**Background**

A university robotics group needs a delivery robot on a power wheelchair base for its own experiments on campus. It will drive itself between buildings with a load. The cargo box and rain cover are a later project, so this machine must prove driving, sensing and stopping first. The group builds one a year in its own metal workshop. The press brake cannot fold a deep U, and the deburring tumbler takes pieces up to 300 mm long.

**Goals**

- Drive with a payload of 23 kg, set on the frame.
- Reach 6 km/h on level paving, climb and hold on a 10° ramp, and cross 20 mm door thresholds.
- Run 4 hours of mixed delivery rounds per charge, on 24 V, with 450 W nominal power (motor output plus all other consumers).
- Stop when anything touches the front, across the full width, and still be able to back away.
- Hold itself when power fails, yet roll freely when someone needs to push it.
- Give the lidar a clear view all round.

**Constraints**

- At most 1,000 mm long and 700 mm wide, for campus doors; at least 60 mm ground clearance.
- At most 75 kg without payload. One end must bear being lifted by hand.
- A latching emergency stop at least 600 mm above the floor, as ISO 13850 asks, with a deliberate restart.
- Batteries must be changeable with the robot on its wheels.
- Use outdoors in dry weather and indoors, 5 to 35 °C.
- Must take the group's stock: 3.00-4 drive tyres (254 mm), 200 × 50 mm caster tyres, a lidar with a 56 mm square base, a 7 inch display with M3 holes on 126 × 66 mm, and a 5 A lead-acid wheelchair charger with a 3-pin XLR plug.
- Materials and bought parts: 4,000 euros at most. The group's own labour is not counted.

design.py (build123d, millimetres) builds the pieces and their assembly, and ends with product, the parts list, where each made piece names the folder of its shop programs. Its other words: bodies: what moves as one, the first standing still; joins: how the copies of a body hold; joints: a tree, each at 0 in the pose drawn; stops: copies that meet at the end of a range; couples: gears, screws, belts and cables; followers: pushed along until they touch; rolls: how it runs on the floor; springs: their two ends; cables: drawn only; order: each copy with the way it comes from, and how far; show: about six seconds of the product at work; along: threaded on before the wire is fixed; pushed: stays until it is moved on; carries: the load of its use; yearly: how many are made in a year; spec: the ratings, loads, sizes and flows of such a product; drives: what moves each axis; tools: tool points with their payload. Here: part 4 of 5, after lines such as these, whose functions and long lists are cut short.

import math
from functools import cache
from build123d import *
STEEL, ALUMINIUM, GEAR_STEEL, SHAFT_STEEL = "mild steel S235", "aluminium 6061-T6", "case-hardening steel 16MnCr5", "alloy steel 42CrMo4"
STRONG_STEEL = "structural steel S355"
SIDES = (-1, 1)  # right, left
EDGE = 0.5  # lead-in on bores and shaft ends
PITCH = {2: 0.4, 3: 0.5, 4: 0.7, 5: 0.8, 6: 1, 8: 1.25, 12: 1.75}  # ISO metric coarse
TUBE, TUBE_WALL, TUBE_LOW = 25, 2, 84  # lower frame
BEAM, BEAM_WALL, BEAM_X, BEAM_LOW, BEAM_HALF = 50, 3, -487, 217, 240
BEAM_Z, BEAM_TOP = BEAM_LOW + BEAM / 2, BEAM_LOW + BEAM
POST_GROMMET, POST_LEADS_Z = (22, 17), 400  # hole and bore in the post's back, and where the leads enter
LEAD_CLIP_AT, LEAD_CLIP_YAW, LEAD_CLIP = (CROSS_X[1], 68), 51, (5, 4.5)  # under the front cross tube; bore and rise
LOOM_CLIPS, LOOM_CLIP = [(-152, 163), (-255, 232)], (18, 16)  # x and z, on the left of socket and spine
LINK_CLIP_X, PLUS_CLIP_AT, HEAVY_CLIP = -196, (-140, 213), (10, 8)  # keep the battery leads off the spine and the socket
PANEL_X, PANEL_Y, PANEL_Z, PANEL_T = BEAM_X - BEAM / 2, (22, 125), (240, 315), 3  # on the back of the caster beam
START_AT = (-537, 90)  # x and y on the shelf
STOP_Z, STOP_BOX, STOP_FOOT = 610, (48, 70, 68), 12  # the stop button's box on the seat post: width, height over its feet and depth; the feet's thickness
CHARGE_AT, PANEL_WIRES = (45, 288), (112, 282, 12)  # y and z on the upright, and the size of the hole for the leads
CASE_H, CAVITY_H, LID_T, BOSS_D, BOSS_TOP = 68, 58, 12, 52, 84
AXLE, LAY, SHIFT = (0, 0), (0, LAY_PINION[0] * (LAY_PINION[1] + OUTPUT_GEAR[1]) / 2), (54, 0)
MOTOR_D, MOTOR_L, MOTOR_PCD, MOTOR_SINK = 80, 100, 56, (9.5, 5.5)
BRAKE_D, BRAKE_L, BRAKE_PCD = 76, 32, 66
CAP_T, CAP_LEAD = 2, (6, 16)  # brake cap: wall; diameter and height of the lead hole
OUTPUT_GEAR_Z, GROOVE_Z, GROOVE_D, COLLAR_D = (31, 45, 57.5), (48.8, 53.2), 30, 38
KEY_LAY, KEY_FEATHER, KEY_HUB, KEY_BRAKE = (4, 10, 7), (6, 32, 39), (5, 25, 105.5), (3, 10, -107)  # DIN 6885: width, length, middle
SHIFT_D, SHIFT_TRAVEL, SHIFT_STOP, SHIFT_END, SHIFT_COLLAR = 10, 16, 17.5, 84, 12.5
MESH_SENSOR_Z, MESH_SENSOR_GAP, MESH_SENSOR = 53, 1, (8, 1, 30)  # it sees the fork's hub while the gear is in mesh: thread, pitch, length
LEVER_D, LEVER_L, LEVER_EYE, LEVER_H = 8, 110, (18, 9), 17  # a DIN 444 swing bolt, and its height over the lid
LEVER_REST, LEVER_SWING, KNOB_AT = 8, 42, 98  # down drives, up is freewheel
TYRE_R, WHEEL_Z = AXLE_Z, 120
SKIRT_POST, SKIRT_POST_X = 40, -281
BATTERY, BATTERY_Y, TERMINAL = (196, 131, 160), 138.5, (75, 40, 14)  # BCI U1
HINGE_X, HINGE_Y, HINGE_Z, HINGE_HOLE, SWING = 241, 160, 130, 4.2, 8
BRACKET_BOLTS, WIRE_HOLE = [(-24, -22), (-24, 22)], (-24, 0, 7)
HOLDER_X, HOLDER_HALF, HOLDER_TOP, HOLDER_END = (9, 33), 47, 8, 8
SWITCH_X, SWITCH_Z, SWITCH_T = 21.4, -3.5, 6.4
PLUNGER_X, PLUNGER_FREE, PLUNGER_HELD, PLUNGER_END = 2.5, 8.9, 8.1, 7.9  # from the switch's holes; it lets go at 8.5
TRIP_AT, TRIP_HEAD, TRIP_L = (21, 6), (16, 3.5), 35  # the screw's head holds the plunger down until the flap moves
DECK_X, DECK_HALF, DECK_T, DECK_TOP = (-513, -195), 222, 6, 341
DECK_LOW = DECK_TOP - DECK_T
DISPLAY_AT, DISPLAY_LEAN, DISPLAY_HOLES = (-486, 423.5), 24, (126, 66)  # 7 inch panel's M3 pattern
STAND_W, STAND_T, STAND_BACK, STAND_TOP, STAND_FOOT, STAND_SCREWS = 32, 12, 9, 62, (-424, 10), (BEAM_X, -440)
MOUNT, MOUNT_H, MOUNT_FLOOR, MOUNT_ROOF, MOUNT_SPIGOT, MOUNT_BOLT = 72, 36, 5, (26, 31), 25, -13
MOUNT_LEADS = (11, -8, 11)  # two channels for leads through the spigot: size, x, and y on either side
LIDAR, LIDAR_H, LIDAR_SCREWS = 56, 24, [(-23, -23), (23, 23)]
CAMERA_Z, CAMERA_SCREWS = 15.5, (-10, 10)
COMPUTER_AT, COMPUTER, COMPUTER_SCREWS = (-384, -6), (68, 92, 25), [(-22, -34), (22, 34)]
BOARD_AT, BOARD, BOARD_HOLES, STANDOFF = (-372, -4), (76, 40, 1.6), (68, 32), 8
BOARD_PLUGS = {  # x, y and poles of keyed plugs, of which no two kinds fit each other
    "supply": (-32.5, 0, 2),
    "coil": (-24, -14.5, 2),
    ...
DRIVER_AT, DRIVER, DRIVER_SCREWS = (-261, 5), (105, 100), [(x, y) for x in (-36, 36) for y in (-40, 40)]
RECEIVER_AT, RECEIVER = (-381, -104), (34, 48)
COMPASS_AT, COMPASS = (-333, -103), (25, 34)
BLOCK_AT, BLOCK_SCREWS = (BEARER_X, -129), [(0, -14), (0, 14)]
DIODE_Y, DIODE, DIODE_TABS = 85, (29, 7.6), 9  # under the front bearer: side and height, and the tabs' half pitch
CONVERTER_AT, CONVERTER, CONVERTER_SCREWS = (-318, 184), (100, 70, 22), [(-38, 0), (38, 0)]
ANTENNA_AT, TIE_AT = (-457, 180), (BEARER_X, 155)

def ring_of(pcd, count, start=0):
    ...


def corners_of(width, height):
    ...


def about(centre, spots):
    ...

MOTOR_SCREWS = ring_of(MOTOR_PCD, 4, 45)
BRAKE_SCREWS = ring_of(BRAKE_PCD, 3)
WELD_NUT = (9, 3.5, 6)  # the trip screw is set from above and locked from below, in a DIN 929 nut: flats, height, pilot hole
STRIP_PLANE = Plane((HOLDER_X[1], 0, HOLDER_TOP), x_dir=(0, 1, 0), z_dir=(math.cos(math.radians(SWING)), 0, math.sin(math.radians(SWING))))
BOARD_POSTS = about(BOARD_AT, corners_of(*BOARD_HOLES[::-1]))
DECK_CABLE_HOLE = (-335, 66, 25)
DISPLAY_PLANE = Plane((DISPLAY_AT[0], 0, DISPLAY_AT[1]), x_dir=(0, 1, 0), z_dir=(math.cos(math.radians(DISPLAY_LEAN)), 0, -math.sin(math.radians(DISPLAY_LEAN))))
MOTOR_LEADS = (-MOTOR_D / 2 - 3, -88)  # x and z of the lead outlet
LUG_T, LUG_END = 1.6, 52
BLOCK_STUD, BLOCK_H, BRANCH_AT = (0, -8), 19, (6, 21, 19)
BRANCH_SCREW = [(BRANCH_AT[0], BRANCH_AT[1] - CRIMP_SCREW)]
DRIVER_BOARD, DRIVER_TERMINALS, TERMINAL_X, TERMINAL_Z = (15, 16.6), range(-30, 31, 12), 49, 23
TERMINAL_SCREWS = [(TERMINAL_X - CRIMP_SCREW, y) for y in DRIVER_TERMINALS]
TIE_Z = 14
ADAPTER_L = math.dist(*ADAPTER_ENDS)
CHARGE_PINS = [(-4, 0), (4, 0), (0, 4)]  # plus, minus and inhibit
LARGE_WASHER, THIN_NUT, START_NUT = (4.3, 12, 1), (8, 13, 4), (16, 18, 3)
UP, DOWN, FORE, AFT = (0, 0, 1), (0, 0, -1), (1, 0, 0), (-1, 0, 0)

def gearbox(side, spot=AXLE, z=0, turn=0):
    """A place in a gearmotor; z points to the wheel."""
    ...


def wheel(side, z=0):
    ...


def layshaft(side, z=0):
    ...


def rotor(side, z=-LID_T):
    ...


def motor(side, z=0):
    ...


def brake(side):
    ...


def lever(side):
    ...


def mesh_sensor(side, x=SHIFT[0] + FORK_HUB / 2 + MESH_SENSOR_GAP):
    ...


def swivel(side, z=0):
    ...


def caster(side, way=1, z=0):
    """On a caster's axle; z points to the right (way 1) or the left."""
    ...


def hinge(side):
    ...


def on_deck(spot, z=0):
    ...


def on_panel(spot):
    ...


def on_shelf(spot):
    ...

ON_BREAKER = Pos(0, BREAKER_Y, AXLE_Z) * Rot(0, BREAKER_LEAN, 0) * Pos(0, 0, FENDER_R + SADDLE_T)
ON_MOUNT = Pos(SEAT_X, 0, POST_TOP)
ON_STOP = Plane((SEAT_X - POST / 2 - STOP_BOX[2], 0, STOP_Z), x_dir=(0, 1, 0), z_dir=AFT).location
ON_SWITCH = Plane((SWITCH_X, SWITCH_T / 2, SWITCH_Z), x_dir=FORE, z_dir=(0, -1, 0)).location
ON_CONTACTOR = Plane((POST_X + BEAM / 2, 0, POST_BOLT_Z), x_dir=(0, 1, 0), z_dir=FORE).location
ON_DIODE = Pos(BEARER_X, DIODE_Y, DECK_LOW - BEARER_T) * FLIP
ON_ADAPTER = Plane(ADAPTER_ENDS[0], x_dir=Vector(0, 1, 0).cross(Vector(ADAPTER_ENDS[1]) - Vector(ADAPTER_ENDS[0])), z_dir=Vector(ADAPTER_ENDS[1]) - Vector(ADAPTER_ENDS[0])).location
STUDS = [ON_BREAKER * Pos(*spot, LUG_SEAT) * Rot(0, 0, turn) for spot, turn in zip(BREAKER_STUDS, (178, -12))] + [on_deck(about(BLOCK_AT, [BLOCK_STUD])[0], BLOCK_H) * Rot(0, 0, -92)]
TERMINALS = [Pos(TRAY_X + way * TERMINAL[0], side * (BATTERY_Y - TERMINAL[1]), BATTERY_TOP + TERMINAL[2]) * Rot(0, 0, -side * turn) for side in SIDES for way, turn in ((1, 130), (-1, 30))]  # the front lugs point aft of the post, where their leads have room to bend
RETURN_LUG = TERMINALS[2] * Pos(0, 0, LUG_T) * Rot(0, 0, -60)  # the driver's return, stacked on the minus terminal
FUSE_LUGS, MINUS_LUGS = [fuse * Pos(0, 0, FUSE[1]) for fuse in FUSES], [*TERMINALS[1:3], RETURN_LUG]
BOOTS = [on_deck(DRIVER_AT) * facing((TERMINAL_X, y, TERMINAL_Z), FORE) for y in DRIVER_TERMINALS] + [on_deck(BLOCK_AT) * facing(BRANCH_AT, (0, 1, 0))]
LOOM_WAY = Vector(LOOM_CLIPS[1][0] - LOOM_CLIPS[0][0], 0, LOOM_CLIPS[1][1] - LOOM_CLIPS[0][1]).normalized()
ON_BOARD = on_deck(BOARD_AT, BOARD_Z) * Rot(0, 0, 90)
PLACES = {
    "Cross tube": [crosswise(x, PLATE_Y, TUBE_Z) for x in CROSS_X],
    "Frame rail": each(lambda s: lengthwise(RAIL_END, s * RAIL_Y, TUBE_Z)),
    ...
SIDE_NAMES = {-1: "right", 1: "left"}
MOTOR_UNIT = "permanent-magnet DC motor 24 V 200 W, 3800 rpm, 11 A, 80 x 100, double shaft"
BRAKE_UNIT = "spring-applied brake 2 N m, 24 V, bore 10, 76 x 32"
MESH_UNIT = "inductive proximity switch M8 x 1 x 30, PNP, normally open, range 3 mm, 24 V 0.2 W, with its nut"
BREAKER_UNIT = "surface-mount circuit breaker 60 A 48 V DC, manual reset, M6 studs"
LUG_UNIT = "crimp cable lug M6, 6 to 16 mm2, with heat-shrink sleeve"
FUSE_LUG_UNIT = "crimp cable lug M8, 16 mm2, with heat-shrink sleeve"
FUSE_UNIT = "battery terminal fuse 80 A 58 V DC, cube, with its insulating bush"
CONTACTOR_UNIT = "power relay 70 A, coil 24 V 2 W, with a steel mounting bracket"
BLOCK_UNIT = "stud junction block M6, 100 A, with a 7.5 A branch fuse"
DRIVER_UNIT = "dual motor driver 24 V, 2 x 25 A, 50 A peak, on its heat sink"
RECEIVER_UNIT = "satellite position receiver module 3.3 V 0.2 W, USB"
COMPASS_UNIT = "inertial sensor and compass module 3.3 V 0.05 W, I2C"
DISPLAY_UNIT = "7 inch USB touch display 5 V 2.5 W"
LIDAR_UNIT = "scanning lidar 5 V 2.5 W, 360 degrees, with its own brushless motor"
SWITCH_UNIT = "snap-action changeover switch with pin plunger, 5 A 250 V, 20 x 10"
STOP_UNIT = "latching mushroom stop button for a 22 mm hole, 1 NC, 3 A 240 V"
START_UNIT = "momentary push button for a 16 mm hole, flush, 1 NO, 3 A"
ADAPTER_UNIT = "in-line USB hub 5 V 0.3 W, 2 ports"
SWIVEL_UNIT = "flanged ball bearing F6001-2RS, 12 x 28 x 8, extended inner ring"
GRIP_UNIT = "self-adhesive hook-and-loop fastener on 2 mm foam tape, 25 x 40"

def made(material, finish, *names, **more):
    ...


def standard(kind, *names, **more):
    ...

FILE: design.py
def unit(name, kind, material, finish, grams, threads=(), **more):
    return {name: {"bought": kind, "material": material, "finish": finish, "grams": grams, **({"threads": list(threads)} if threads else {}), **more}}


def thread(d, z0, z1, spots=((0, 0),), male=False, pitch=None):
    return [{"male": male, "d": d, "pitch": pitch or PITCH[d], "from": [x, y, z0], "to": [x, y, z1]} for x, y in spots]


def key_name(key):
    return f"parallel key DIN6885 A {key[0]} x {key[0]} x {key[1]}, steel C45"


PIECES = {
    **made(STEEL, "black paint", "Cross tube", "Frame rail", "Frame tie", "Footplate arm", "Motor plate", "Battery tray", "Post socket", "Spine", "Caster beam", "Rear panel", "Deck peg", "Footplate", "Seat post", "Fork crown", "Fork leg"),
    **made("spring steel", "steel", "Shift spring"),
    **made(ALUMINIUM, "aluminium", "Right gear case", "Left gear case", "Right gear lid", "Left gear lid", "Front bearer", "Rear bearer", "Deck post", "Deck pillar"),
    **made(GEAR_STEEL, "steel", "Motor pinion", "Lay gear", "Layshaft", "Output gear", "Seal sleeve"),
    **made(SHAFT_STEEL, "steel", "Output shaft", "Shift rail"),
    **made("phosphor bronze", "bronze", "Shift fork"),
    **made(ALUMINIUM, "black anodised aluminium", "Brake cap", "Inner rim"),
    **made(ALUMINIUM, "aluminium", "Outer rim", inside="black paint"),
    **made("steel C45", "blackened steel", "Wheel hub"),
    **made("acetal (POM)", "#3a3f48 plastic", "Hub cap"),
    **made("acetal (POM)", "black plastic", "Caster hub"),
    **made("stainless steel 303", "stainless steel", "Stem spacer", "Hub spacer", "Axle spacer"),
    **made("ABS", "#dfe3e6 plastic", "Drive cover", "Right battery cover", "Left battery cover"),
    **made("foam", "dark grey foam", "Cover pad"),
    **made("PETG", "black plastic", "Breaker saddle"),
    **made("PETG", "yellow plastic", "Stop box"),
    **made("PETG", "white plastic", "Bumper holder", "Display bracket"),
    **made("PA12", "white plastic", "Lidar mount"),
    **made("ABS", "white plastic", "Bumper strip"),
    **made(STRONG_STEEL, "zinc steel", "Bumper bracket", "Right lever gate", "Left lever gate"),
    **made("stainless steel 304", "stainless steel", "Bumper spring"),
    **made("MDF", "#b8935a MDF", "Deck"),
    **made("FR4", "green plastic", "Interface board"),
    **standard("ISO7380 M6x35", "Footplate bolt", finish="blackened steel"),
    **standard("ISO7040 M6", "Footplate nut", "Post nut", "Lug nut"),
    **standard("ISO4762 M5x25", "Lid screw"),
    **standard("ISO2338 4x16", "Lid dowel"),
    **standard("ISO4017 M6x16", "Case bolt"),
    **standard("BEARING 6203", "Output bearing outer", "Output bearing inner"),
    **standard("BEARING 6000", "Lay bearing outer", "Lay bearing inner"),
    **standard("BEARING 6001", "Lid bearing outer", "Lid bearing inner"),
    **standard("BEARING 608", "Caster bearing outer", "Caster bearing inner"),
    **standard("ISO4762 M5x16", "Motor screw", "Diode screw"),
    **standard("ISO7380 M4x40", "Brake screw"),
    **standard("ISO4762 M3x10", "Sensor screw", "Lidar screw"),
    **standard("ISO4762 M4x10", "Lever screw"),
    **standard("ISO4035 M8", "Knob nut"),
    **standard("ISO7089 M12", "Hub washer", "Stem washer", finish="zinc steel"),
    **standard("ISO7040 M12", "Hub nut", "Stem nut", finish="zinc steel"),
    **standard("ISO4762 M8x25", "Wheel bolt", finish="blackened steel"),
    **standard("ISO4762 M5x30", "Caster hub screw", finish="blackened steel"),
    **standard("ISO7040 M8", "Axle nut"),
    **standard("ISO4017 M5x12", "Bracket bolt", finish="zinc steel"),
    **standard("ISO7040 M5", "Bracket nut", "Mount nut", "Caster hub nut"),
    **standard("ISO4032 M4", "Trip nut"),
    **standard("ISO4762 M3x4", "Spring screw"),
    **standard("ISO10511 M4", "Hinge nut"),
    **standard("WOOD 3x12", "Strip screw"),
    **standard("TAPPING 2.2x13", "Switch screw"),
    **standard("TAPPING 3.5x16", "Breaker screw"),
    **standard("ISO7089 M4", "Skirt washer"),
    **standard("ISO7089 M5", "Diode washer"),
    **standard("ISO7380 M4x10", "Skirt screw", "Skirt post screw", "Stop box screw"),
    **standard("ISO4017 M6x10", "Terminal bolt"),
    **standard("ISO4017 M6x25", "Fuse bolt"),
    **standard("ISO4017 M6x60", "Post bolt"),
    **standard("ISO7380 M5x55", "Mount bolt", finish="blackened steel"),
    **standard("ISO7380 M3x8", "Camera screw", "Charge screw"),
    **standard("ISO10642 M6x20", "Deck post screw", "Peg screw"),
    **standard("ISO4017 M6x65", "Deck bolt"),
    **standard("ISO7380 M4x20", "Bearer screw"),
    **standard("ISO7380 M4x12", "Deck screw"),
    **standard("INSERT M4x6", "Bracket insert", "Stop insert"),
    **standard("ISO4762 M3x16", "Display screw", finish="blackened steel"),
    **standard("ISO7380 M3x5", "Board screw", "Terminal screw"),
    **standard("ISO7380 M3x10", "Standoff screw"),
    **unit("Stem bolt", "caster stem bolt M12 x 80, button head, plain shank 60, 10.9", "steel", "zinc steel", 76, thread(12, -60, -80, male=True)),
    **unit("Axle bolt", "hexagon bolt ISO 4014 M8 x 100, 8.8", "steel", "zinc steel", 44, thread(8, -78, -100, male=True)),
    **unit("Hinge bolt", "socket cap screw M4 x 55, part-threaded, 8.8", "steel", "zinc steel", 6, thread(4, -43.5, -55, male=True)),
    **unit("Trip screw", "knurled thumb screw DIN 653 M4 x 35", "steel", "blackened steel", 8.3, thread(4, 0, -TRIP_L, male=True)),
    **unit("Freewheel lever", "swing bolt DIN 444 B M8 x 110, 8.8", "steel", "blackened steel", 54, [{**thread(LEVER_D, 0, 0, male=True)[0], "from": [LEVER_L - 22, 0, 0], "to": [LEVER_L, 0, 0]}]),
    **unit("Lever knob", "ball knob 25 mm, M8, black", "phenolic plastic", "black plastic", 10.2, thread(LEVER_D, 0, 14.5)),
    **unit("Circlip", "bore circlip DIN 472 40 x 1.75, groove 42.5 x 1.85", "spring steel", "blackened steel", 5, flexible=True),
    **unit("Wave washer", "wave spring washer for bearing 6001, 27.6 x 23 x 0.3, 40 N", "spring steel", "blackened steel", 0.43, flexible=True),
    **unit("Swivel bearing outer", SWIVEL_UNIT, "bearing steel 100Cr6", "steel", 17),
    **unit("Swivel bearing inner", SWIVEL_UNIT, "bearing steel 100Cr6", "steel", 7),
    **unit("Output seal", "rotary shaft seal 22 x 35 x 7, type A, nbr", "rubber NBR", "black rubber", 7),
    **unit("Motor seal", "rotary shaft seal 10 x 22 x 7, type A, nbr", "rubber NBR", "black rubber", 4),
    **unit("Feather key", key_name(KEY_FEATHER), "steel C45", "steel", 8.7),
    **unit("Lay key", key_name(KEY_LAY), "steel C45", "steel", 1.1),
    **unit("Hub key", key_name(KEY_HUB), "steel C45", "steel", 4.7),
    **unit("Brake key", key_name(KEY_BRAKE), "steel C45", "steel", 0.7),
    **unit("Lay shim", "shim ring 12 x 17 x 1, steel", "steel", "steel", 0.9),
    **unit("Pinion pin", "slotted spring pin ISO 8752 3 x 12, heavy duty", "spring steel", "blackened steel", 0.4, flexible=True),
    **unit("Fork pin", "slotted spring pin ISO 8752 3 x 16, heavy duty", "spring steel", "blackened steel", 0.5, flexible=True),
    **unit("Arm sleeve", "spacer sleeve 6.4 x 10 x 23, steel", "steel", "zinc steel", 8.4),
    **unit("Post sleeve", "spacer sleeve 6.4 x 10 x 46, steel", "steel", "zinc steel", 16.7),
    **unit("Beam sleeve", "spacer sleeve 6.4 x 10 x 47, steel", "steel", "zinc steel", 17.1),
    **unit("Weld nut", "hexagon weld nut DIN 929 M4", "mild steel", "zinc steel", 1.6, thread(4, -0.7, WELD_NUT[1])),
    **unit("Lever washer", "large washer ISO 7093 M4, 12 x 1", "steel", "zinc steel", 0.8),
    **unit("Lead clip", "self-adhesive cable clip, 5 mm", "PA6", "black plastic", 0.5),
    **unit("Loom clip", "self-adhesive cable clip, 18 mm", "PA6", "black plastic", 1),
    **unit("Heavy clip", "self-adhesive cable clip, 10 mm", "PA6", "black plastic", 0.7),
    **unit("Wire grommet", "rubber grommet for a 7 mm hole, groove 5.5, bore 4.5", "rubber NBR", "black rubber", 0.4),
    **unit("Panel grommet", "rubber grommet for a 12 mm hole, groove 3, bore 8", "rubber NBR", "black rubber", 0.9),
    **unit("Post grommet", "rubber grommet for a 22 mm hole, groove 2, bore 17", "rubber NBR", "black rubber", 1.7),
    **unit("Skirt post", "hexagon spacer M4 x 40, tapped both ends", "brass", "brass", 12.8, thread(4, 0, 10) + thread(4, SKIRT_POST, SKIRT_POST - 10)),
    **unit("Board standoff", "hexagon spacer M3 x 8 with a 6 mm stud", "brass", "brass", 1.8, thread(3, -0.75, -6, male=True) + thread(3, STANDOFF, 2)),
    **unit("Sensor standoff", "hexagon spacer M3 x 8, tapped through", "brass", "nickel", 1.3, thread(3, 0, STANDOFF)),
    **unit("Motor shell", MOTOR_UNIT, "steel", "black paint", 430),
    **unit("Motor magnet", MOTOR_UNIT, "ferrite", "dark grey ceramic", 135),
    **unit("Motor front bell", MOTOR_UNIT, "aluminium", "aluminium", 145, thread(5, 0, -11, MOTOR_SCREWS)),
    **unit("Motor rear bell", MOTOR_UNIT, "steel", "black paint", 560, thread(4, -MOTOR_L, 8 - MOTOR_L, BRAKE_SCREWS)),
    **unit("Motor brush", MOTOR_UNIT, "carbon, brass and bakelite", "black plastic", 8),
    **unit("Motor bearing", MOTOR_UNIT, "bearing steel 100Cr6", "steel", 19),
    **unit("Motor armature", MOTOR_UNIT, "steel and copper", "copper", 1050),
    **unit("Brake body", BRAKE_UNIT, STEEL, "zinc steel", 471),
    **unit("Brake plate", BRAKE_UNIT, STEEL, "grey steel", 126),
    **unit("Brake disc", BRAKE_UNIT, "steel hub, aluminium disc with linings", "black linings", 53),
    **unit("Shaft magnet", "encoder disc magnet 6 x 3, N35H, diametrically magnetised", "neodymium", "nickel", 0.64),
    **unit("Wheel sensor", "on-axis magnetic angle sensor 5 V 0.1 W, 12 bit, flanged", "PBT", "black plastic", 9),
    **unit("Mesh sensor", MESH_UNIT, "brass and PBT", "nickel", 7, thread(MESH_SENSOR[0], EDGE, MESH_SENSOR[2] - 4, male=True, pitch=MESH_SENSOR[1])),
    **unit("Sensor nut", MESH_UNIT, "brass", "nickel", 3.2, thread(MESH_SENSOR[0], 0, THIN_NUT[2], pitch=MESH_SENSOR[1])),
    **unit("Drive tyre", "foam-filled tyre 10 x 3 (3.00-4)", "rubber", "#a5aaa8 rubber", 1900),
    **unit("Caster tyre", "solid ribbed tyre 200 x 50", "rubber", "#84948c rubber", 620),
    **unit("Battery", "sealed lead-acid battery 12 V 35 Ah, size U1, M6 terminals", "lead and ABS", "dark grey plastic", 11000, thread(6, BATTERY[2] + TERMINAL[2], BATTERY[2] + 2, [(side * TERMINAL[0], TERMINAL[1]) for side in SIDES])),
    **unit("Battery strap", "webbing strap 25 mm with cam buckle", "fabric", "black fabric", 45, flexible=True),

    **unit("Hook pad", GRIP_UNIT, "nylon on acrylic foam", "black fabric", 1.5),
    **unit("Loop pad", GRIP_UNIT, "nylon on acrylic foam", "black fabric", 1.5),
    **unit("Breaker body", BREAKER_UNIT, "PBT", "black plastic", 110),
    **unit("Breaker lever", BREAKER_UNIT, "PA6", "yellow plastic", 1),
    **unit("Breaker button", BREAKER_UNIT, "PA6", "yellow plastic", 1),
    **unit("Breaker cap", BREAKER_UNIT, "rubber", "black rubber", 2),
    **unit("Stud cap", BREAKER_UNIT, "rubber", "black rubber", 1.2),
    **unit("Breaker stud", BREAKER_UNIT, "stainless steel 304", "stainless steel", 4.2, thread(6, 0, 11, male=True)),
    **unit("Cable lug", LUG_UNIT, "copper", "tin", 7),
    **unit("Lug sleeve", LUG_UNIT, "copper in polyolefin", "black plastic", 6),
    **unit("Fuse lug", FUSE_LUG_UNIT, "copper", "tin", 9),
    **unit("Fuse lug sleeve", FUSE_LUG_UNIT, "copper in polyolefin", "black plastic", 6),
    **unit("Terminal fuse", FUSE_UNIT, "ceramic and copper", "dark grey ceramic", 14),
    **unit("Fuse bush", FUSE_UNIT, "ceramic", "white ceramic", 1.5),
    **unit("Crimp boot", "insulated crimp pin terminal, 2.5 to 6 mm2", "copper in PVC", "#1f6fd0 plastic", 1),
    **unit("Power block", BLOCK_UNIT, "PA6", "black plastic", 35, thread(4, 0, 8, BLOCK_SCREWS) + thread(3, 25, BRANCH_AT[2] + 0.5, BRANCH_SCREW)),
    **unit("Power stud", BLOCK_UNIT, "stainless steel 304", "stainless steel", 4.2, thread(6, 0, 11, male=True)),
    **unit("Contactor", CONTACTOR_UNIT, "PBT", "#4d6478 plastic", 38),
    **unit("Contactor bracket", CONTACTOR_UNIT, "steel", "zinc steel", 3.7),
    **unit("Bypass diode", "rectifier 50 A 100 V in a 29 mm metal case, with tabs", "aluminium and epoxy", "aluminium", 17),
    **unit("Precharge resistor", "wire-wound cement resistor 220 ohm 5 W, with lugs", "ceramic", "white ceramic", 5),
    **unit("Driver plate", DRIVER_UNIT, "aluminium", "black anodised aluminium", 170, thread(4, 0, 6, DRIVER_SCREWS)),
    **unit("Driver heat sink", DRIVER_UNIT, "aluminium and FR4", "black anodised aluminium", 260, thread(3, 29, TERMINAL_Z + 0.5, TERMINAL_SCREWS)),
    **unit("Driver capacitor", DRIVER_UNIT, "aluminium", "aluminium", 4),
    **unit("Driver header", DRIVER_UNIT, "PA6", "white plastic", 2),
    **unit("Computer", "single-board computer 5 V 10 W in a ribbed aluminium case", "aluminium and FR4", "black anodised aluminium", 190, thread(4, 0, 8, COMPUTER_SCREWS) + thread(3, COMPUTER[2], COMPUTER[2] - 7, about((-COMPUTER_AT[0], -COMPUTER_AT[1]), BOARD_POSTS))),
    **unit("Receiver board", RECEIVER_UNIT, "FR4", "#c8283c plastic", 7),
    **unit("Receiver can", RECEIVER_UNIT, "nickel silver", "nickel", 2),
    **unit("Compass board", COMPASS_UNIT, "FR4", "#1e3c46 plastic", 3),
    **unit("Compass chip", COMPASS_UNIT, "epoxy", "black plastic", 0.2),
    **unit("Converter", "DC converter 24 V to 5 V, 6 A, 30 W, potted", "aluminium", "black paint", 230, thread(4, 0, 8, CONVERTER_SCREWS)),
    **unit("Antenna", "active satellite antenna 3.3 V, screw mount", "ABS", "black plastic", 75, thread(4, 0, 8)),
    **unit("Cable tie", "cable tie 2.5 x 100 on a tapped saddle M4", "PA6", "black plastic", 2, thread(4, 0, 7)),
    **unit("USB adapter", ADAPTER_UNIT, "ABS", "#2a2e35 plastic", 18),
    **unit("USB plug", ADAPTER_UNIT, "steel", "nickel", 3),
    **unit("Display glass", DISPLAY_UNIT, "glass", "black glass", 150),
    **unit("Display back", DISPLAY_UNIT, "steel and FR4", "zinc steel", 130, thread(3, STAND_BACK, 3.5, corners_of(*DISPLAY_HOLES))),
    **unit("Lidar base", LIDAR_UNIT, "PC", "black plastic", 60, thread(3, 0, 7, LIDAR_SCREWS)),
    **unit("Lidar head", LIDAR_UNIT, "PC", "black plastic", 45),
    **unit("Camera", "USB camera module 5 V 1 W", "ABS and glass", "black plastic", 10, thread(3, 0, -6, [(x, 0) for x in CAMERA_SCREWS])),
    **unit("Switch case", SWITCH_UNIT, "PBT", "black plastic", 1.6),
    **unit("Switch plunger", SWITCH_UNIT, "PBT", "red plastic", 0.02),
    **unit("Stop body", STOP_UNIT, "PA6", "black plastic", 14, thread(22, -13, -0.5, male=True, pitch=1.5)),
    **unit("Stop head", STOP_UNIT, "PA6", "red plastic", 14),
    **unit("Stop nut", STOP_UNIT, "PA6", "grey plastic", 4, thread(22, -PANEL_T - 6, -PANEL_T, pitch=1.5)),
    **unit("Stop contacts", STOP_UNIT, "PA6", "grey plastic", 17),
    **unit("Start body", START_UNIT, "stainless steel 304", "stainless steel", 13.7, thread(16, 0, -15, male=True, pitch=1)),
    **unit("Start cap", START_UNIT, "stainless steel 304", "stainless steel", 2.4),
    **unit("Start nut", START_UNIT, "brass", "nickel", 2, thread(16, 0, START_NUT[2], pitch=1)),
    **unit("Charge socket", "XLR charging socket, female, 3 poles, 16 A, D-size flange", "zinc alloy and PA6", "black plastic", 28),
    **unit("Tape patch", "self-adhesive masking tape 48 mm", "paper", "#3f7fe0 paint", 0.3),
    **unit("Freewheel sign", "self-adhesive printed sign 60 x 46", "polyester film", "yellow plastic", 1.1),
}


def every(*names):
    return [f"{name}-{k + 1}" for name in names for k in range(len(PLACES[name]))]


def of(side, *names):
    """The copies on one side; the right ones come first in PLACES."""
    return [copy for name in names for k, copy in enumerate(every(name)) if (k >= len(PLACES[name]) / 2) == (side > 0)]


def one(side, name, k=0):
    return of(side, name)[k]


def handed(side, name):
    return f"{SIDE_NAMES[side].title()} {name}-1"


def sided(side, name):
    return f"{SIDE_NAMES[side]} {name}"


def point(place, x=0, y=0, z=0):
    return [round(v, 3) for v in (place * Pos(x, y, z)).position]


def way_of(place, x=0, y=0, z=1):
    return [round(v, 6) for v in (place * Pos(x, y, z)).position - place.position]


def bodies_of(s):
    return {
        sided(s, "wheel"): of(s, "Output shaft", "Feather key", "Shaft magnet", "Output bearing inner", "Seal sleeve", "Hub key", "Wheel hub", "Hub washer", "Hub nut", "Inner rim", "Drive tyre", "Outer rim", "Wheel bolt", "Hub cap") + [one(s, "Lid bearing inner")],
        sided(s, "output gear"): of(s, "Output gear"),
        sided(s, "layshaft"): of(s, "Layshaft", "Lay gear", "Lay key", "Lay shim", "Lay bearing inner") + [one(s, "Lid bearing inner", 1)],
        sided(s, "rotor"): of(s, "Motor armature", "Motor pinion", "Pinion pin", "Brake disc", "Brake key"),
        sided(s, "freewheel"): of(s, "Shift rail", "Shift fork", "Fork pin", "Lever washer", "Lever screw"),
        sided(s, "lever"): of(s, "Freewheel lever", "Knob nut", "Lever knob"),
        sided(s, "swivel"): of(s, "Fork crown", "Fork leg", "Stem bolt", "Stem nut", "Stem washer", "Stem spacer", "Swivel bearing inner", "Axle bolt", "Axle nut", "Axle spacer", "Hub spacer", "Caster bearing inner"),
        sided(s, "caster"): of(s, "Caster hub", "Caster tyre", "Caster bearing outer", "Caster hub screw", "Caster hub nut"),
        sided(s, "bumper"): of(s, "Bumper holder", "Bumper strip", "Strip screw", "Switch case", "Switch screw"),
        sided(s, "switch"): of(s, "Switch plunger"),
    }


def joint(name, kind, on, at, axis, **more):
    return {"name": name, "type": kind, "on": on, "moves": name, "at": list(at), "axis": list(axis), **more}


def joints_of(s):
    inward = (0, -s, 0)
    return [
        joint(sided(s, "wheel"), "hinge", "chassis", point(wheel(s, WHEEL_Z)), (0, 1, 0)),
        joint(sided(s, "layshaft"), "hinge", "chassis", point(layshaft(s)), (0, 1, 0)),
        joint(sided(s, "rotor"), "hinge", "chassis", point(rotor(s)), (0, 1, 0)),
        joint(sided(s, "freewheel"), "slide", "chassis", point(gearbox(s, SHIFT)), inward, range=[0, SHIFT_STOP]),
        joint(sided(s, "lever"), "hinge", sided(s, "freewheel"), point(lever(s)), (0, -1, 0), range=[0, LEVER_SWING], holds_by=[one(s, "Freewheel lever"), handed(s, "lever gate")]),
        joint(sided(s, "output gear"), "slide", sided(s, "wheel"), point(wheel(s, OUTPUT_GEAR_Z[0])), inward, range=[0, SHIFT_STOP]),
        joint(sided(s, "swivel"), "hinge", "chassis", point(swivel(s, BEAM_Z)), UP),
        joint(sided(s, "caster"), "hinge", sided(s, "swivel"), point(caster(s)), way_of(caster(s, -1))),
        joint(sided(s, "bumper"), "hinge", "chassis", point(hinge(s)), (0, 1, 0), range=[0, SWING]),
        joint(sided(s, "switch"), "slide", sided(s, "bumper"), point(hinge(s) * ON_SWITCH, PLUNGER_X, PLUNGER_HELD, SWITCH_T / 2), UP, range=[round(z - PLUNGER_HELD, 1) for z in (PLUNGER_END, PLUNGER_FREE)]),
    ]


def joins_of(s):
    case, lid = handed(s, "gear case"), handed(s, "gear lid")
    welds = [(one(s, "Motor plate"), tube) for tube in every("Cross tube")] + [(one(s, "Frame tie"), tube) for tube in every("Cross tube")]
    welds += [(one(s, "Frame rail"), other) for other in ("Cross tube-1", "Post socket-1", "Battery tray-1")] + [(one(s, "Footplate arm"), "Cross tube-2")]
    welds += [(leg, one(s, "Fork crown")) for leg in of(s, "Fork leg")] + [of(s, "Weld nut", "Bumper bracket")]
    presses = [(copy, case) for copy in of(s, "Output seal", "Lid dowel")] + [(one(s, "Motor seal"), lid)]  # the bearings' outer rings slide into their seats
    # Keys (P9), dowels (m6), spring pins and the seals' rubber rims grip by their own oversize; they are drawn size on size
    presses += [(one(s, name), one(s, "Output shaft")) for name in ("Output bearing inner", "Lid bearing inner", "Feather key", "Hub key")]
    presses += [(copy, one(s, "Layshaft")) for copy in (*of(s, "Lay bearing inner", "Lay key", "Lay gear"), one(s, "Lid bearing inner", 1))]
    presses += [of(s, *pair) for pair in (("Pinion pin", "Motor pinion"), ("Fork pin", "Shift fork"), ("Brake key", "Motor armature"))]
    presses += [(copy, "Caster beam-1") for copy in of(s, "Swivel bearing outer")] + list(zip(of(s, "Caster bearing outer"), of(s, "Caster hub")))
    presses += [(copy, one(s, "Display bracket")) for copy in of(s, "Bracket insert")]  # knurled, and melted in
    glued = [of(s, "Shaft magnet", "Output shaft"), (one(s, "Cover pad"), handed(s, "battery cover")), (one(s, "Lead clip"), "Cross tube-2")]
    glued += [(one(s, "Hook pad"), case), (one(s, "Loop pad"), "Drive cover-1")]
    others = [[one(s, "Cover pad"), one(s, "Battery"), "rests"], [*of(s, "Hub cap", "Outer rim"), "snap"], [one(s, "Circlip"), case, "snap"]]
    others += [[one(s, "Battery strap"), other, "tie"] for other in (one(s, "Battery"), "Battery tray-1")]  # drawn tight by its cam buckle
    return [[*pair, how] for how, pairs in (("weld", welds), ("press", presses), ("glue", glued)) for pair in pairs] + others


def put(copies, way=None, travel=None, **more):
    return {"put": list(copies), **({"from": list(way), "travel": travel} if way else {}), **more}


def group(name, *steps):
    return {"group": name, "steps": list(steps)}


MOTOR_PARTS = ("Motor shell", "Motor magnet", "Motor front bell", "Motor rear bell", "Motor brush", "Motor bearing", "Motor armature")


def gearmotor_order(s):
    """Each bearing is pressed onto its shaft by its inner ring; the outer rings slide home."""
    inward, outward, along = (0, -s, 0), (0, s, 0), way_of(lever(s), 1, 0, 0)
    axle_bearing, lay_bearing = zip(of(s, "Lid bearing outer"), of(s, "Lid bearing inner"))
    shaft, lay, shifter, train, lid, whole = (sided(s, name) for name in ("shaft set", "lay set", "shifter set", "gear train", "lid set", "gearmotor"))
    return [
        group(
            shaft,
            put(of(s, "Output shaft")),
            put(of(s, "Feather key"), way_of(wheel(s), 1, 0, 0), 15),
            put(of(s, "Shaft magnet"), inward, 10),
            put(of(s, "Output bearing outer", "Output bearing inner"), outward, 90),
        ),
        group(
            lay,
            put(of(s, "Layshaft")),
            put(of(s, "Lay key"), way_of(layshaft(s), 1, 0, 0), 15),
            put(of(s, "Lay gear"), inward, 30),
            put(of(s, "Lay shim"), inward, 15),
            put(lay_bearing, inward, 15),
            put(of(s, "Lay bearing outer", "Lay bearing inner"), outward, 15),
        ),
        group(shifter, put(of(s, "Shift rail")), put(of(s, "Shift fork"), outward, 40), put(of(s, "Fork pin"), UP, 25), put(of(s, "Shift spring"), inward, 90), put(of(s, "Output gear"), AFT, 70)),
        group(train, put(["@" + shifter]), put(["@" + lay], UP, 50)),
        group(
            lid,
            put([handed(s, "gear lid")]),
            put(of(s, "Motor seal"), outward, 15),
            put(of(s, *MOTOR_PARTS), inward, 45),
            put(of(s, "Motor screw"), outward, 25),
            put(of(s, "Motor pinion"), outward, 30),
            put(of(s, "Pinion pin"), way_of(rotor(s), 1, 0, 0), 20),
            put(of(s, "Wave washer"), outward, 15),
        ),
        group(
            whole,
            put([handed(s, "gear case")]),
            put(of(s, "Lid dowel"), inward, 15),
            put(["@" + shaft], inward, 160),
            put(of(s, "Circlip"), inward, 80),
            put(["@" + train], inward, 100),
            put(axle_bearing, inward, 15),
            put(["@" + lid], inward, 60),
            put([handed(s, "lever gate")], inward, 30),
            put(of(s, "Lid screw"), inward, 65),
            put(of(s, "Mesh sensor"), FORE, 20),
            put(of(s, "Sensor nut"), FORE, 30),
            put(of(s, "Wheel sensor"), inward, 15),
            put(of(s, "Sensor screw"), inward, 15),
            put(of(s, "Freewheel lever"), inward, 35),
            put(of(s, "Lever washer"), inward, 10),
            put(of(s, "Lever screw"), inward, 15),
            put(of(s, "Knob nut"), along, 25),
            put(of(s, "Lever knob"), along, 20),
            put(of(s, "Brake key"), way_of(rotor(s), 1, 0, 0), 10),
            put(of(s, "Brake body", "Brake plate", "Brake disc"), inward, 25),
            put(of(s, "Brake cap"), inward, 40),
            put(of(s, "Brake screw"), inward, 45),
            put(of(s, "Output seal"), outward, 70),
            put(of(s, "Seal sleeve"), outward, 80),
            put(of(s, "Hub key"), way_of(wheel(s), 1, 0, 0), 10),
        ),
        put(["@" + whole], UP, 260),
        put(of(s, "Case bolt"), outward, 25),
    ]


def wheel_order(s):
    outward, name = (0, s, 0), sided(s, "wheel set")
    return [
        put(of(s, "Wheel hub"), outward, 70),
        put(of(s, "Hub washer"), outward, 25),
        put(of(s, "Hub nut"), outward, 25),
        group(name, put(of(s, "Inner rim")), put(of(s, "Drive tyre"), outward, 60), put(of(s, "Outer rim"), outward, 60)),
        put(["@" + name], outward, 90),
        put(of(s, "Wheel bolt"), outward, 55),
        put(of(s, "Hub cap"), outward, 15),
    ]


def caster_order(s):
    left, right = (way_of(caster(s, way)) for way in SIDES)
    (left_hub, right_hub), (left_spacer, right_spacer) = of(s, "Caster hub"), of(s, "Axle spacer")
    left_bearing, right_bearing = zip(of(s, "Caster bearing outer"), of(s, "Caster bearing inner"))
    low_bearing, top_bearing = zip(of(s, "Swivel bearing outer"), of(s, "Swivel bearing inner"))
    name, fork = sided(s, "caster set"), sided(s, "fork")
    return [
        put(low_bearing, DOWN, 15),
        put(of(s, "Stem spacer"), UP, 55),
        put(top_bearing, UP, 15),
        put([one(s, "Stem washer")], DOWN, 10),
        group(fork, put(of(s, "Fork crown")), put(of(s, "Fork leg"), DOWN, 20)),
        put(["@" + fork], DOWN, 20),
        put(of(s, "Stem bolt"), DOWN, 90),
        put([one(s, "Stem washer", 1)], UP, 25),
        put(of(s, "Stem nut"), UP, 25),
        group(
            name,
            put([left_hub]),
            put(of(s, "Caster tyre"), right, 40),
            put([right_hub], right, 40),
            put(of(s, "Caster hub screw"), right, 45),
            put(of(s, "Caster hub nut"), left, 20),
            put(left_bearing, left, 15),
            put(of(s, "Hub spacer"), right, 40),
            put(right_bearing, right, 15),
        ),
        put(["@" + name], DOWN, 150),
        put([left_spacer, right_spacer], DOWN, 110),
        put(of(s, "Axle bolt"), right, 105),
        put(of(s, "Axle nut"), left, 25),
    ]


def bumper_order(s):
    flap, name = sided(s, "flap"), sided(s, "bumper set")
    return [
        group(flap, put(of(s, "Bumper holder")), put(of(s, "Switch case", "Switch plunger"), UP, 25), put(of(s, "Switch screw"), (0, 1, 0), 60)),
        group(
            name,
            put(of(s, "Bumper bracket")),
            put(of(s, "Weld nut"), DOWN, 10),
            put(of(s, "Spring screw"), UP, 15),
            put(of(s, "Bumper spring"), UP, 20),
            put(["@" + flap], UP, 40),
            put(of(s, "Hinge bolt"), (0, -1, 0), 55),
            put(of(s, "Hinge nut"), (0, 1, 0), 12),
            put(of(s, "Trip screw"), UP, 45),
            put(of(s, "Trip nut"), DOWN, 10),
        ),
        put(["@" + name], FORE, 60),
        put(of(s, "Bracket bolt"), UP, 20),
        put(of(s, "Bracket nut"), DOWN, 15),
        put(of(s, "Wire grommet"), UP, 15),
        put(of(s, "Bumper strip"), way_of(STRIP_PLANE.location), 20),
        put(of(s, "Strip screw"), way_of(STRIP_PLANE.location), 15),
    ]


def lugs(*numbers):
    return [f"{name}-{k}" for k in numbers for name in ("Cable lug", "Lug sleeve")]


BREAKER_UP, DISPLAY_BACK = way_of(ON_BREAKER), way_of(DISPLAY_PLANE.location)
ORDER = [
    put(["Battery tray-1"]),
    put(["Post socket-1"], UP, 100),
    put(every("Frame rail"), UP, 100),
    put(["Cross tube-1"], FORE, 30),
    put(every("Frame tie"), UP, 40),
    put(["Cross tube-2"], FORE, 30),
    put(every("Footplate arm"), FORE, 30),
    *(put(of(s, "Motor plate"), (0, s, 0), 20) for s in SIDES),
    put(["Spine-1"], UP, 100),
    put(["Caster beam-1"], AFT, 30),
    put(["Rear panel-1"], AFT, 20),
    put(["Deck peg-1"], UP, 20),
    put(every("Lead clip"), DOWN, 10),
    put(every("Loom clip"), (0, 1, 0), 10),
    put(["Heavy clip-1"], UP, 10),
    put(["Heavy clip-2"], (0, -1, 0), 10),
    *(step for steps in (gearmotor_order, caster_order, wheel_order) for s in SIDES for step in steps(s)),
    put(["Footplate-1"], FORE, 130),
    put(every("Footplate bolt"), UP, 40),
    put(every("Arm sleeve"), DOWN, 35),
    put(every("Footplate nut"), DOWN, 15),
    put(["Tape patch-1"], UP, 10),
    put(every("Freewheel sign"), UP, 10),
    put(every("Skirt post"), UP, 50),
    put(every("Skirt post screw"), DOWN, 40),
    put(every("Battery"), UP, 200),
    put(every("Battery strap"), in_place="threaded"),
    *(put(of(s, "Hook pad", "Loop pad"), UP, 20) for s in SIDES),
    group(
        "cover set",
        put(["Drive cover-1"]),
        put(["Breaker saddle-1"], UP, 20),
        put(every("Breaker body", "Breaker lever", "Breaker button", "Breaker cap", "Breaker stud"), UP, 30),
        put(every("Breaker screw"), BREAKER_UP, 20),
        put(lugs(1, 2), BREAKER_UP, 20),
        put(every("Lug nut")[:2], BREAKER_UP, 20),
        put(["Stud cap-1"], BREAKER_UP, 20),
    ),
    put(["@cover set"], UP, 300),
    put(every("Skirt washer"), UP, 10),
    put(every("Skirt screw"), UP, 15),
    put(every("Terminal fuse"), UP, 20),
    put(every("Fuse lug", "Fuse lug sleeve"), UP, 30),
    put(every("Fuse bush"), UP, 20),
    put(lugs(4, 5), UP, 30),
    put(lugs(6), UP, 30),
    put(every("Fuse bolt", "Terminal bolt"), UP, 30),
    *(step for s in SIDES for step in (group(sided(s, "hood"), put([handed(s, "battery cover")]), put(of(s, "Cover pad"), DOWN, 140)), put(["@" + sided(s, "hood")], UP, 160))),
    *(step for s in SIDES for step in bumper_order(s)),
    put(["Seat post-1"], UP, 120),
    put(["Post sleeve-1"], path=[[-47.5, 0, 0], [0, 0, 120]]),
    put(every("Contactor", "Contactor bracket"), FORE, 20),
    put(["Post bolt-1"], FORE, 65),
    put(["Post nut-1"], AFT, 15),
    put(every("Post grommet"), AFT, 15),
    group(
        "lidar set",
        put(["Lidar mount-1"]),
        put(["Camera-1"], AFT, 80),
        put(every("Camera screw"), FORE, 15),
        put(every("Lidar base", "Lidar head"), UP, 20),
        put(every("Lidar screw"), DOWN, 11),
    ),
    put(["@lidar set"], UP, 40),
    put(["Mount bolt-1"], FORE, 60),
    put(["Mount nut-1"], AFT, 15),
    put(["Panel grommet-1"], AFT, 15),
    put(["Charge socket-1"], AFT, 35),
    put(every("Charge screw"), AFT, 15),
    put(every("Start body", "Start cap"), UP, 40),
    put(["Start nut-1"], DOWN, 35),
    group(
        "stop set",
        put(["Stop box-1"]),
        put(every("Stop insert"), FORE, 10),
        put(every("Stop body", "Stop head"), AFT, 25),
        put(["Stop nut-1"], FORE, 75),
        put(["Stop contacts-1"], FORE, 60),
    ),
    put(["@stop set"], AFT, 20),
    put(every("Stop box screw"), FORE, 65),  # through the post's front wall
    group(
        "front bearer set",
        put(["Front bearer-1"]),
        put(["Deck pillar-1"], DOWN, 20),
        put(["Deck post screw-3"], UP, 25),
        put(["Bypass diode-1"], DOWN, 10),
        put(["Diode washer-1"], DOWN, 15),
        put(["Diode screw-1"], DOWN, 25),
        put(["Precharge resistor-1"], (0, -1, 0), 20),
    ),
    group("rear bearer set", put(["Rear bearer-1"]), put(every("Deck post"), DOWN, 20), put(every("Deck post screw")[:2], UP, 25)),
    group(
        "display set",
        put(every("Display glass", "Display back")),
        *(step for s in SIDES for step in (put(of(s, "Display bracket"), DISPLAY_BACK, 20), put(of(s, "Bracket insert"), DOWN, 10))),
        put(every("Display screw"), DISPLAY_BACK, 20),
    ),
    group(
        "deck set",
        put(["Deck-1"]),
        put(["@display set"], UP, 20),
        put(every("Driver plate", "Driver heat sink", "Driver capacitor", "Driver header", "Computer", "Power block", "Power stud", "Converter", "Antenna", "Cable tie", "Sensor standoff"), UP, 60),
        put(every("Deck screw", "Standoff screw"), DOWN, 20),
        put(["@front bearer set"], DOWN, 20),
        put(["@rear bearer set"], DOWN, 20),
        put(every("Bearer screw"), DOWN, 25),
        put(every("Board standoff"), UP, 15),
        put(every("Interface board", "Receiver board", "Receiver can", "Compass board", "Compass chip"), UP, 20),
        put(every("Board screw"), UP, 12),
        put(lugs(3), UP, 20),
        put(["Lug nut-3"], UP, 20),
        put(every("Crimp boot")[:-1], FORE, 20),
        put(every("Crimp boot")[-1:], (0, 1, 0), 20),
        put(every("Terminal screw"), UP, 15),
    ),
    put(["@deck set"], UP, 60),  # for a battery change the deck is unplugged and lifted off; its three screws are reached from below and behind, with the robot on its wheels
    put(every("Beam sleeve"), DOWN, 55),
    put(every("Deck bolt"), DOWN, 70),
    put(["Peg screw-1"], AFT, 25),
    put(every("USB adapter", "USB plug"), (0, -1, 0), 30),
]


def cable(d, colour, *route, moving=("chassis", 0)):
    """A lead through the given points; the first few may ride on a moving body."""
    points = [Vector(*p) for p in route]
    runs = [(b - a).normalized() for a, b in zip(points, points[1:])]
    ways = [(a + b).normalized() for a, b in zip(runs[:1] + runs, runs + runs[-1:])]
    through = [[moving[0] if k < moving[1] else "chassis", [round(v, 2) for v in p], [round(v, 3) for v in way]] for k, (p, way) in enumerate(zip(points, ways))]
    return {"d": d, "finish": f"{colour} plastic", "through": through}


def moved(route, dx=0, dy=0, dz=0):
    return [(x + dx, y + dy, z + dz) for x, y, z in route]


def on_side(side, route):
    return [(x, side * y, z) for x, y, z in route]


def from_lug(lug):
    return [point(lug, LUG_END + run, 0, 4.5) for run in (0, 3)]


def bent_from(lug, radius, *ways):
    """Out of a lug and through right-angled bends, each into the next of the ways."""
    route, heading = from_lug(lug), Vector(way_of(lug, 1, 0, 0))
    for way in map(Vector, ways):
        centre = Vector(route[-1]) + way * radius
        route += [tuple(centre + (heading * math.sin(a) - way * math.cos(a)) * radius) for a in map(math.radians, range(15, 91, 15))]
        heading = way
    return route


def to_terminal(k):
    y = DRIVER_TERMINALS[k]
    return [point(on_deck(DRIVER_AT), TERMINAL_X + x, y, TERMINAL_Z + z) for x, z in ((24, -18), (14, -2), (1, 0))]


def to_plug(name, pole):
    """To one pole of a plug on the board, counted from 0."""
    u, v, poles = BOARD_PLUGS[name]
    along = pole - (poles - 1) / 2
    u, v = (u, v + 3.96 * along) if name == "supply" else (u + 2.5 * along, v)
    return [point(ON_BOARD, u + aside, v - out, BOARD[2] + z) for aside, out, z in ((14, 10, 22), (1, 1, 17), (0, 0, 0))]


def in_loom(route, k):
    """The k-th of the thin leads that run side by side."""
    return moved(route, 2.2 * (k // 4 - 1.5), 3.1 * (k % 4 - 1.5), 2.2 * (k // 4 - 1.5))


RED, BLACK, BLUE = "#b8323c", "black", "#1f4fb4"
THROUGH_DECK = [(*DECK_CABLE_HOLE[:2], DECK_LOW - 10), (*DECK_CABLE_HOLE[:2], DECK_TOP + 16)]
CLIPPED = [Vector(x, BEAM / 2 + LOOM_CLIP[1], z) for x, z in LOOM_CLIPS]
LOOM = [*(tuple(p) for p in (CLIPPED[0] - LOOM_WAY * 22, *CLIPPED, CLIPPED[1] + LOOM_WAY * 22)), *THROUGH_DECK]  # beside the spine
UNDER_MOTORS = [(-40, 3, 114), (-85, 5, 115), (-106, 24, 130)]
BRANCH, MAIN = [point(BOOTS[-1], z=z) for z in (1, 12)], point(on_deck(BLOCK_AT), 15.5, 0, 17)
CONTACTOR_TABS = [point(ON_CONTACTOR, x, y - 23.5, 23.5) for x, y in corners_of(14, 14)]
DIODE_LEADS = [point(ON_DIODE, side * DIODE_TABS, DIODE_TABS, DIODE[1] + 10) for side in SIDES]
CHARGE_LEADS = [[point(on_panel(CHARGE_AT), *spot, z) for z in (-25, -42)] for spot in CHARGE_PINS]
DRIVER_PINS = [point(on_deck(DRIVER_AT), -45.5, y, 22) for y in range(-24, 0, 4)]
CONVERTER_IN = [point(on_deck(CONVERTER_AT), x, -CONVERTER[1] / 2, 11) for x in (-8, 0)]
CONVERTER_OUT = [point(on_deck(CONVERTER_AT), -CONVERTER[0] / 2, y, 11) for y in (-16, -12, 8)]
GPIO = [point(on_deck(COMPUTER_AT), -11, y, COMPUTER[2]) for y in range(-30, 34, 3)]
USB = [point(on_deck(COMPUTER_AT), x, 6 - COMPUTER[1] / 2, 12) for x in (-20, -2)]


def leads_of(s):
    """Motor, brake, wheel and mesh sensors and bumper switch of one side."""
    rise = [(-140, -48, 180), (-186, -47, 240), (-186, -34, 300)] if s < 0 else [(-111, 46, 195), (-92, 42, 230), (-68, 40, 275), (-80, 42, 322), (-112, 45, 338), (-168, 42, 336)]
    leads = []
    for pole, colour in zip(SIDES, (RED, BLUE)):
        k = 4 * (s > 0) + (pole > 0)
        outlet = point(motor(s), MOTOR_LEADS[0], 0, MOTOR_LEADS[1])
        leads.append(cable(3.5, colour, *moved([outlet, (-103, s * 53, 166), *rise], 0, 2 * pole, 0), *to_terminal(k)))
        coil = [point(brake(s), x, 0.8 * pole, CAP_LEAD[1]) for x in (-BRAKE_D / 2, -BRAKE_D / 2 - 8)]
        leads.append(cable(1.5, "#d8c84a", *coil, (-108, 16 + 12 * s, 160 + pole), (-116, 34, 154 + pole), *in_loom(LOOM, k), *to_plug(sided(s, "gearmotor"), pole > 0)))
        tab = SWITCH_X + (0.8 if pole > 0 else -8)
        flap = [point(hinge(s), x, 0.8 * pole, z) for x, z in ((tab, SWITCH_Z - 8.5), (HOLDER_X[0] - 3, -13), (-12, -7), (WIRE_HOLE[0], -14), (WIRE_HOLE[0], -29))]
        floor = moved(on_side(s, [(185, 150, 86), (120, 118, 81), (*LEAD_CLIP_AT, TUBE_LOW - LEAD_CLIP[1]), (40, 18, 81), (5, 6, 99)]) + UNDER_MOTORS, 0, 0.8 * pole, 0)
        leads.append(cable(1.5, BLACK, *flap, *floor, *in_loom(LOOM, k + 2), *to_plug("bumpers", 2 * (s > 0) + (pole > 0)), moving=(sided(s, "bumper"), 2)))
    sensor = [point(gearbox(s, AXLE, -LID_T - z)) for z in (9, 18)]
    pin = DRIVER_PINS[4 + (s > 0)]
    leads.append(cable(3, "dark grey", *sensor, (0, s * 80, 118), (-12, s * 24, 114), *moved(UNDER_MOTORS, 0, 3 * s, 2), *in_loom(LOOM, 12 + (s > 0)), (-322, 30, 378), (pin[0] - 2, pin[1] + 6, 380), pin))
    on_tube = on_side(s, [(103, 203, 124), (98, 186, 116), (82, 160, 111), (79, 76, 111), (52, 38, 112), (10, 16, 112)])
    leads.append(cable(3, "dark grey", point(mesh_sensor(s), z=MESH_SENSOR[2]), *on_tube, *moved(UNDER_MOTORS, 0, 6 * s, 2), *in_loom(LOOM, 14 + (s > 0)), *to_plug(sided(s, "gearmotor"), 3)))
    return leads


def jumper(colour, k, route, end):
    x, y, z = GPIO[k]
    return cable(1.3, colour, (x, y, z), (x, y, z + 18), *route, end)


def up_post(y, channel):
    """Through the seat post's lower grommet and up inside it, into a channel of the lidar mount."""
    inside = [(-164, y, POST_LEADS_Z - 2), (-146, y, POST_LEADS_Z + 14), (-141, y, POST_LEADS_Z + 45), (-148, channel, 560)]
    return inside + [point(ON_MOUNT, MOUNT_LEADS[1], channel, z) for z in (-30, -10, 4)]


# From the stop button down inside the seat post, out by its lower grommet and over the driver
STOP_DROP = [(-154, 0, 600), (-151, 0, 575), (-151, 0, 450), (-154, 0, 416), (-165, 0, 402), (-186, 0, 402), (-240, -16, 418), (-300, -26, 424), (-365, -27, 408)]


def to_panel_plug(pole, *route):
    """A button's lead: through the panel's grommet, under the deck and up to the board."""
    grommet = [point(on_panel(PANEL_WIRES[:2]), *ring_of(3, 4)[pole], z) for z in (6, -12)]
    return cable(1.5, RED, *route, *grommet, (-400, 80 + 2 * pole, 298), *in_loom(THROUGH_DECK, 20 + pole), *to_plug("panel", pole))


# Electrics
# 24 V main: two U1 batteries in series, 35 Ah, each with an 80 A fuse on its plus terminal -> 60 A breaker -> stud block -> 70 A contactor -> driver, in 16 and 6 mm2;
#   the return goes straight to the driver. Each motor (11 A, limited to 25 A) hangs on one channel of the driver, by a red and a blue 2.5 mm2 lead.
#   Across the contactor lie a 220 ohm resistor, which keeps the driver's capacitors charged (0.1 A at most), and a 50 A diode, which passes braking current to the batteries.
#   The breaker's lever is the main switch; it must be closed to charge.
# 24 V branch: the block's 7.5 A fuse -> the converter's input terminals, which also take the interface board and the charging socket (5 A).
#   The branch returns to the battery by the converter's common minus. Behind the board's 3 A fuse it feeds both mesh sensors and the driver's logic, so odometry outlasts a stop.
# 24 V safe, 1.4 A: the branch passes the stop button and a relay on the board, which the start button pulls in and which then holds itself. It drops, and stays out until the next start,
#   when the stop button is struck, a gear leaves its mesh, or the charger's plug ties the socket's third pin to minus.
#   It feeds the contactor's coil (0.1 A) and both brake coils (0.62 A each), whose MOSFETs conduct only while the computer's heartbeat lasts; a clamp at 18 V drops them quickly.
#   It also holds the driver's enable input high, which stops the motors a second way should the contactor weld.
# Bumpers: each switch is held closed by its trip screw and opens after 1 degree of the flap's 8. That, or a broken lead, opens the driver's forward limit input and tells the computer which side struck.
#   The driver brakes at once, and can still back away. The 6 mm of stroke left stop the loaded robot from 0.2 m/s, to which the computer slows wherever the lidar sees something within 1 m of the bumper.
# 5 V, 6 A: converter -> computer (2 A) and display (0.5 A). The computer feeds lidar (0.5 A, serial), compass (I2C), board and driver (serial) by jumpers,
#   the display by USB, and camera and receiver through the hub. The receiver feeds its antenna by the coaxial lead; the wheel sensors hang on the driver's 5 V encoder inputs.
CABLES = [
    cable(9, RED, *bent_from(FUSE_LUGS[0], 30, DOWN, FORE), point(PLACES["Heavy clip"][1], z=HEAVY_CLIP[1]), (-126, -34, 213), (-108, -40, 217), (-86, -54, 230), (-58, -80, 253), (-28, -100, 269), (18, -130, 290), (70, -181, 290), (108, -250, 285), (100, -286, 292), *from_lug(STUDS[1])[::-1]),
    cable(9, RED, *from_lug(STUDS[0]), (-155, -245, 295), (-193, -245, 301), (-217, -240, 324), (-228, -220, 352), *from_lug(STUDS[2])[::-1]),
    cable(9, BLACK, *from_lug(TERMINALS[1]), (-202, -42, 271), point(PLACES["Heavy clip"][0], z=HEAVY_CLIP[1]), (-202, 42, 275), *from_lug(FUSE_LUGS[1])[::-1]),
    cable(8, BLACK, *bent_from(TERMINALS[2], 26, UP, FORE), (-126, 39, 317), (-95, 52, 320), (-65, 75, 297), (-30, 98, 283), (-14, 120, 310), (-41, 140, 356), (-97, 150, 371), (-168, 153, 358), point(on_deck(TIE_AT), z=TIE_Z), point(on_deck(CONVERTER_AT), CONVERTER[0] / 2, -24, 12)),
    cable(5, BLACK, *bent_from(RETURN_LUG, 18, way_of(RETURN_LUG, 0, 1, 0)), (-200, 70, 268), (-192, 46, 283), (-186, 26, 303), (-187, 6, 325), *to_terminal(2)),
    cable(5, RED, MAIN, (-195, -120, 362), (-175, -84, 357), (-126, -45, 325), (-100, -25, 311), (-94, -9, 294), CONTACTOR_TABS[1]),
    cable(5, RED, CONTACTOR_TABS[3], (-93, 10, 300), (-112, 29, 326), (-160, 30, 326), (-184, 17, 330), *to_terminal(3)),
    *(cable(3.5, RED, tab, *moved([(-212, 62, 302), (-172, 44, 300), (-122, 36, 288), (-99, 22, 281)], 0, 0, 4 * k), CONTACTOR_TABS[2 * k + 1]) for k, tab in enumerate(DIODE_LEADS)),
    *leads_of(-1),
    *leads_of(1),
    *(cable(1.5, RED, CONTACTOR_TABS[pole + 1], (-92, 7 * pole, 245), (-104, 12 + 3 * pole, 200), (-116, 34, 162 + pole), *in_loom(LOOM, 8 + (pole > 0)), *to_plug("coil", pole > 0)) for pole in SIDES),
    *(cable(1.5, RED, point(ON_STOP, 12 * pole, 0, -47), (-176, 9 * pole, STOP_Z), (-164, 4 * pole, STOP_Z - 1), *moved(STOP_DROP, 0, 1.2 * pole, 0), *to_plug("panel", k)[1:]) for k, pole in enumerate(SIDES)),
    *(to_panel_plug(k + 2, point(on_shelf(START_AT), 4 * pole, 0, -32), (-535, 94 + 3 * pole, 273), (-529, 107, 275)) for k, pole in enumerate(SIDES)),
    cable(1.5, BLUE, *CHARGE_LEADS[2], (-400, 52, 296), *in_loom(THROUGH_DECK, 10), *to_plug("panel", 4)),
    cable(3, "dark grey", *to_plug("driver", 1)[::-1], (-328, -6, 390), (-310, -7, 380), DRIVER_PINS[3]),
    cable(2.5, RED, *BRANCH, (-206, -86, 357), (-190, -82, 343), (-202, -74, 321), (-262, -40, 318), (-318, 48, 316), *in_loom(THROUGH_DECK, 19), (-324, 110, 358), CONVERTER_IN[1]),
    *(cable(1.5, colour, end, (end[0], 132, 356), (-345, 80, 384), *to_plug("supply", pole)) for pole, colour, end in zip((1, 0), (BLACK, RED), CONVERTER_IN)),
    *(cable(2.5, colour, *CHARGE_LEADS[k], (-370, 66, 306 - 6 * k), *in_loom(THROUGH_DECK, 17 - k), (end[0] - 3, 110, 362), end) for k, colour, end in zip((1, 0), (BLACK, RED), CONVERTER_IN)),
    *(cable(1.5, colour, end, (-386, end[1] - 4, 358), *moved([(-414, 130, 389), (-446, 80, 419), (-456, 45, 428)], 0, 0, pole), point(DISPLAY_PLANE.location, 22 + pole, 10, 15)) for pole, colour, end in zip(SIDES, (BLACK, RED), CONVERTER_OUT)),
    cable(3.5, BLACK, CONVERTER_OUT[2], (-392, 188, 351), (-414, 155, 345), (-406, 85, 344), (-402, 56, 349), point(on_deck(COMPUTER_AT), -18, COMPUTER[1] / 2, 9)),
    cable(3.5, BLACK, point(DISPLAY_PLANE.location, -22, -28, 11), (-484, -32, 372), (-466, -62, 358), (-440, -82, 356), (-408, -74, 360), (-388, -62, 354), USB[1]),
    cable(3.5, BLACK, point(ON_ADAPTER), (-398, -210, 373), (-411, -161, 361), (-412, -100, 356), (-405, -62, 353), USB[0]),
    cable(3.5, BLACK, *(point(ON_ADAPTER, z=ADAPTER_L + z) for z in (2, 7)), (-295, -243, 290), (-254, -232, 299), (-222, -208, 319), (-200, -130, 313), (-189, -62, 328), (-187, -38, 362), (-191, -18, 387), (-182, -7, 397), *up_post(-4.5, -MOUNT_LEADS[2]), point(ON_MOUNT, 0, -9, 13), point(ON_MOUNT, 12, -2, CAMERA_Z), point(ON_MOUNT, MOUNT / 2 - 13, 0, CAMERA_Z)),
    cable(3, BLACK, point(ON_ADAPTER, -3), (-404, -222, 377), (-432, -224, 382), (-464, -228, 370), (-499, -234, 335), (-521, -237, 299), (-516, -220, 285), (-497, -204, 292), (-460, -212, 305), (-422, -229, 328), (-402, -224, 343), (-388, -204, 344), (-377, -176, 345), (-374, -145, 349), point(on_deck(RECEIVER_AT), 7, -RECEIVER[1] / 2, STANDOFF + 1)),
    cable(2.5, BLACK, point(on_deck(ANTENNA_AT), 0, -29, 5), (-460, 132, 346), (-468, 100, 353), (-465, 62, 358), (-454, 40, 351), (-434, 14, 344), (-428, -38, 349), (-426, -66, 354), (-418, -94, 350), point(on_deck(RECEIVER_AT), -RECEIVER[0] / 2, 0, STANDOFF + 1)),
    *(jumper(colour, k, moved([(-378, -66, 394), (-367, -98, 374)], 0, -2.5 * k, 0), point(on_deck(RECEIVER_AT), 14, 6 - 2.5 * k, STANDOFF + 10)) for k, colour in enumerate(("#f08a28", "white"))),
    *(jumper(colour, k + 2, moved([(-368, -56, 398), (-336, -92, 378)], 2 * k, 0, k), point(on_deck(COMPASS_AT), 10, 4 - 2.5 * k, STANDOFF + 10)) for k, colour in enumerate((BLUE, "#3a86d8", BLACK, "#2e9a62"))),
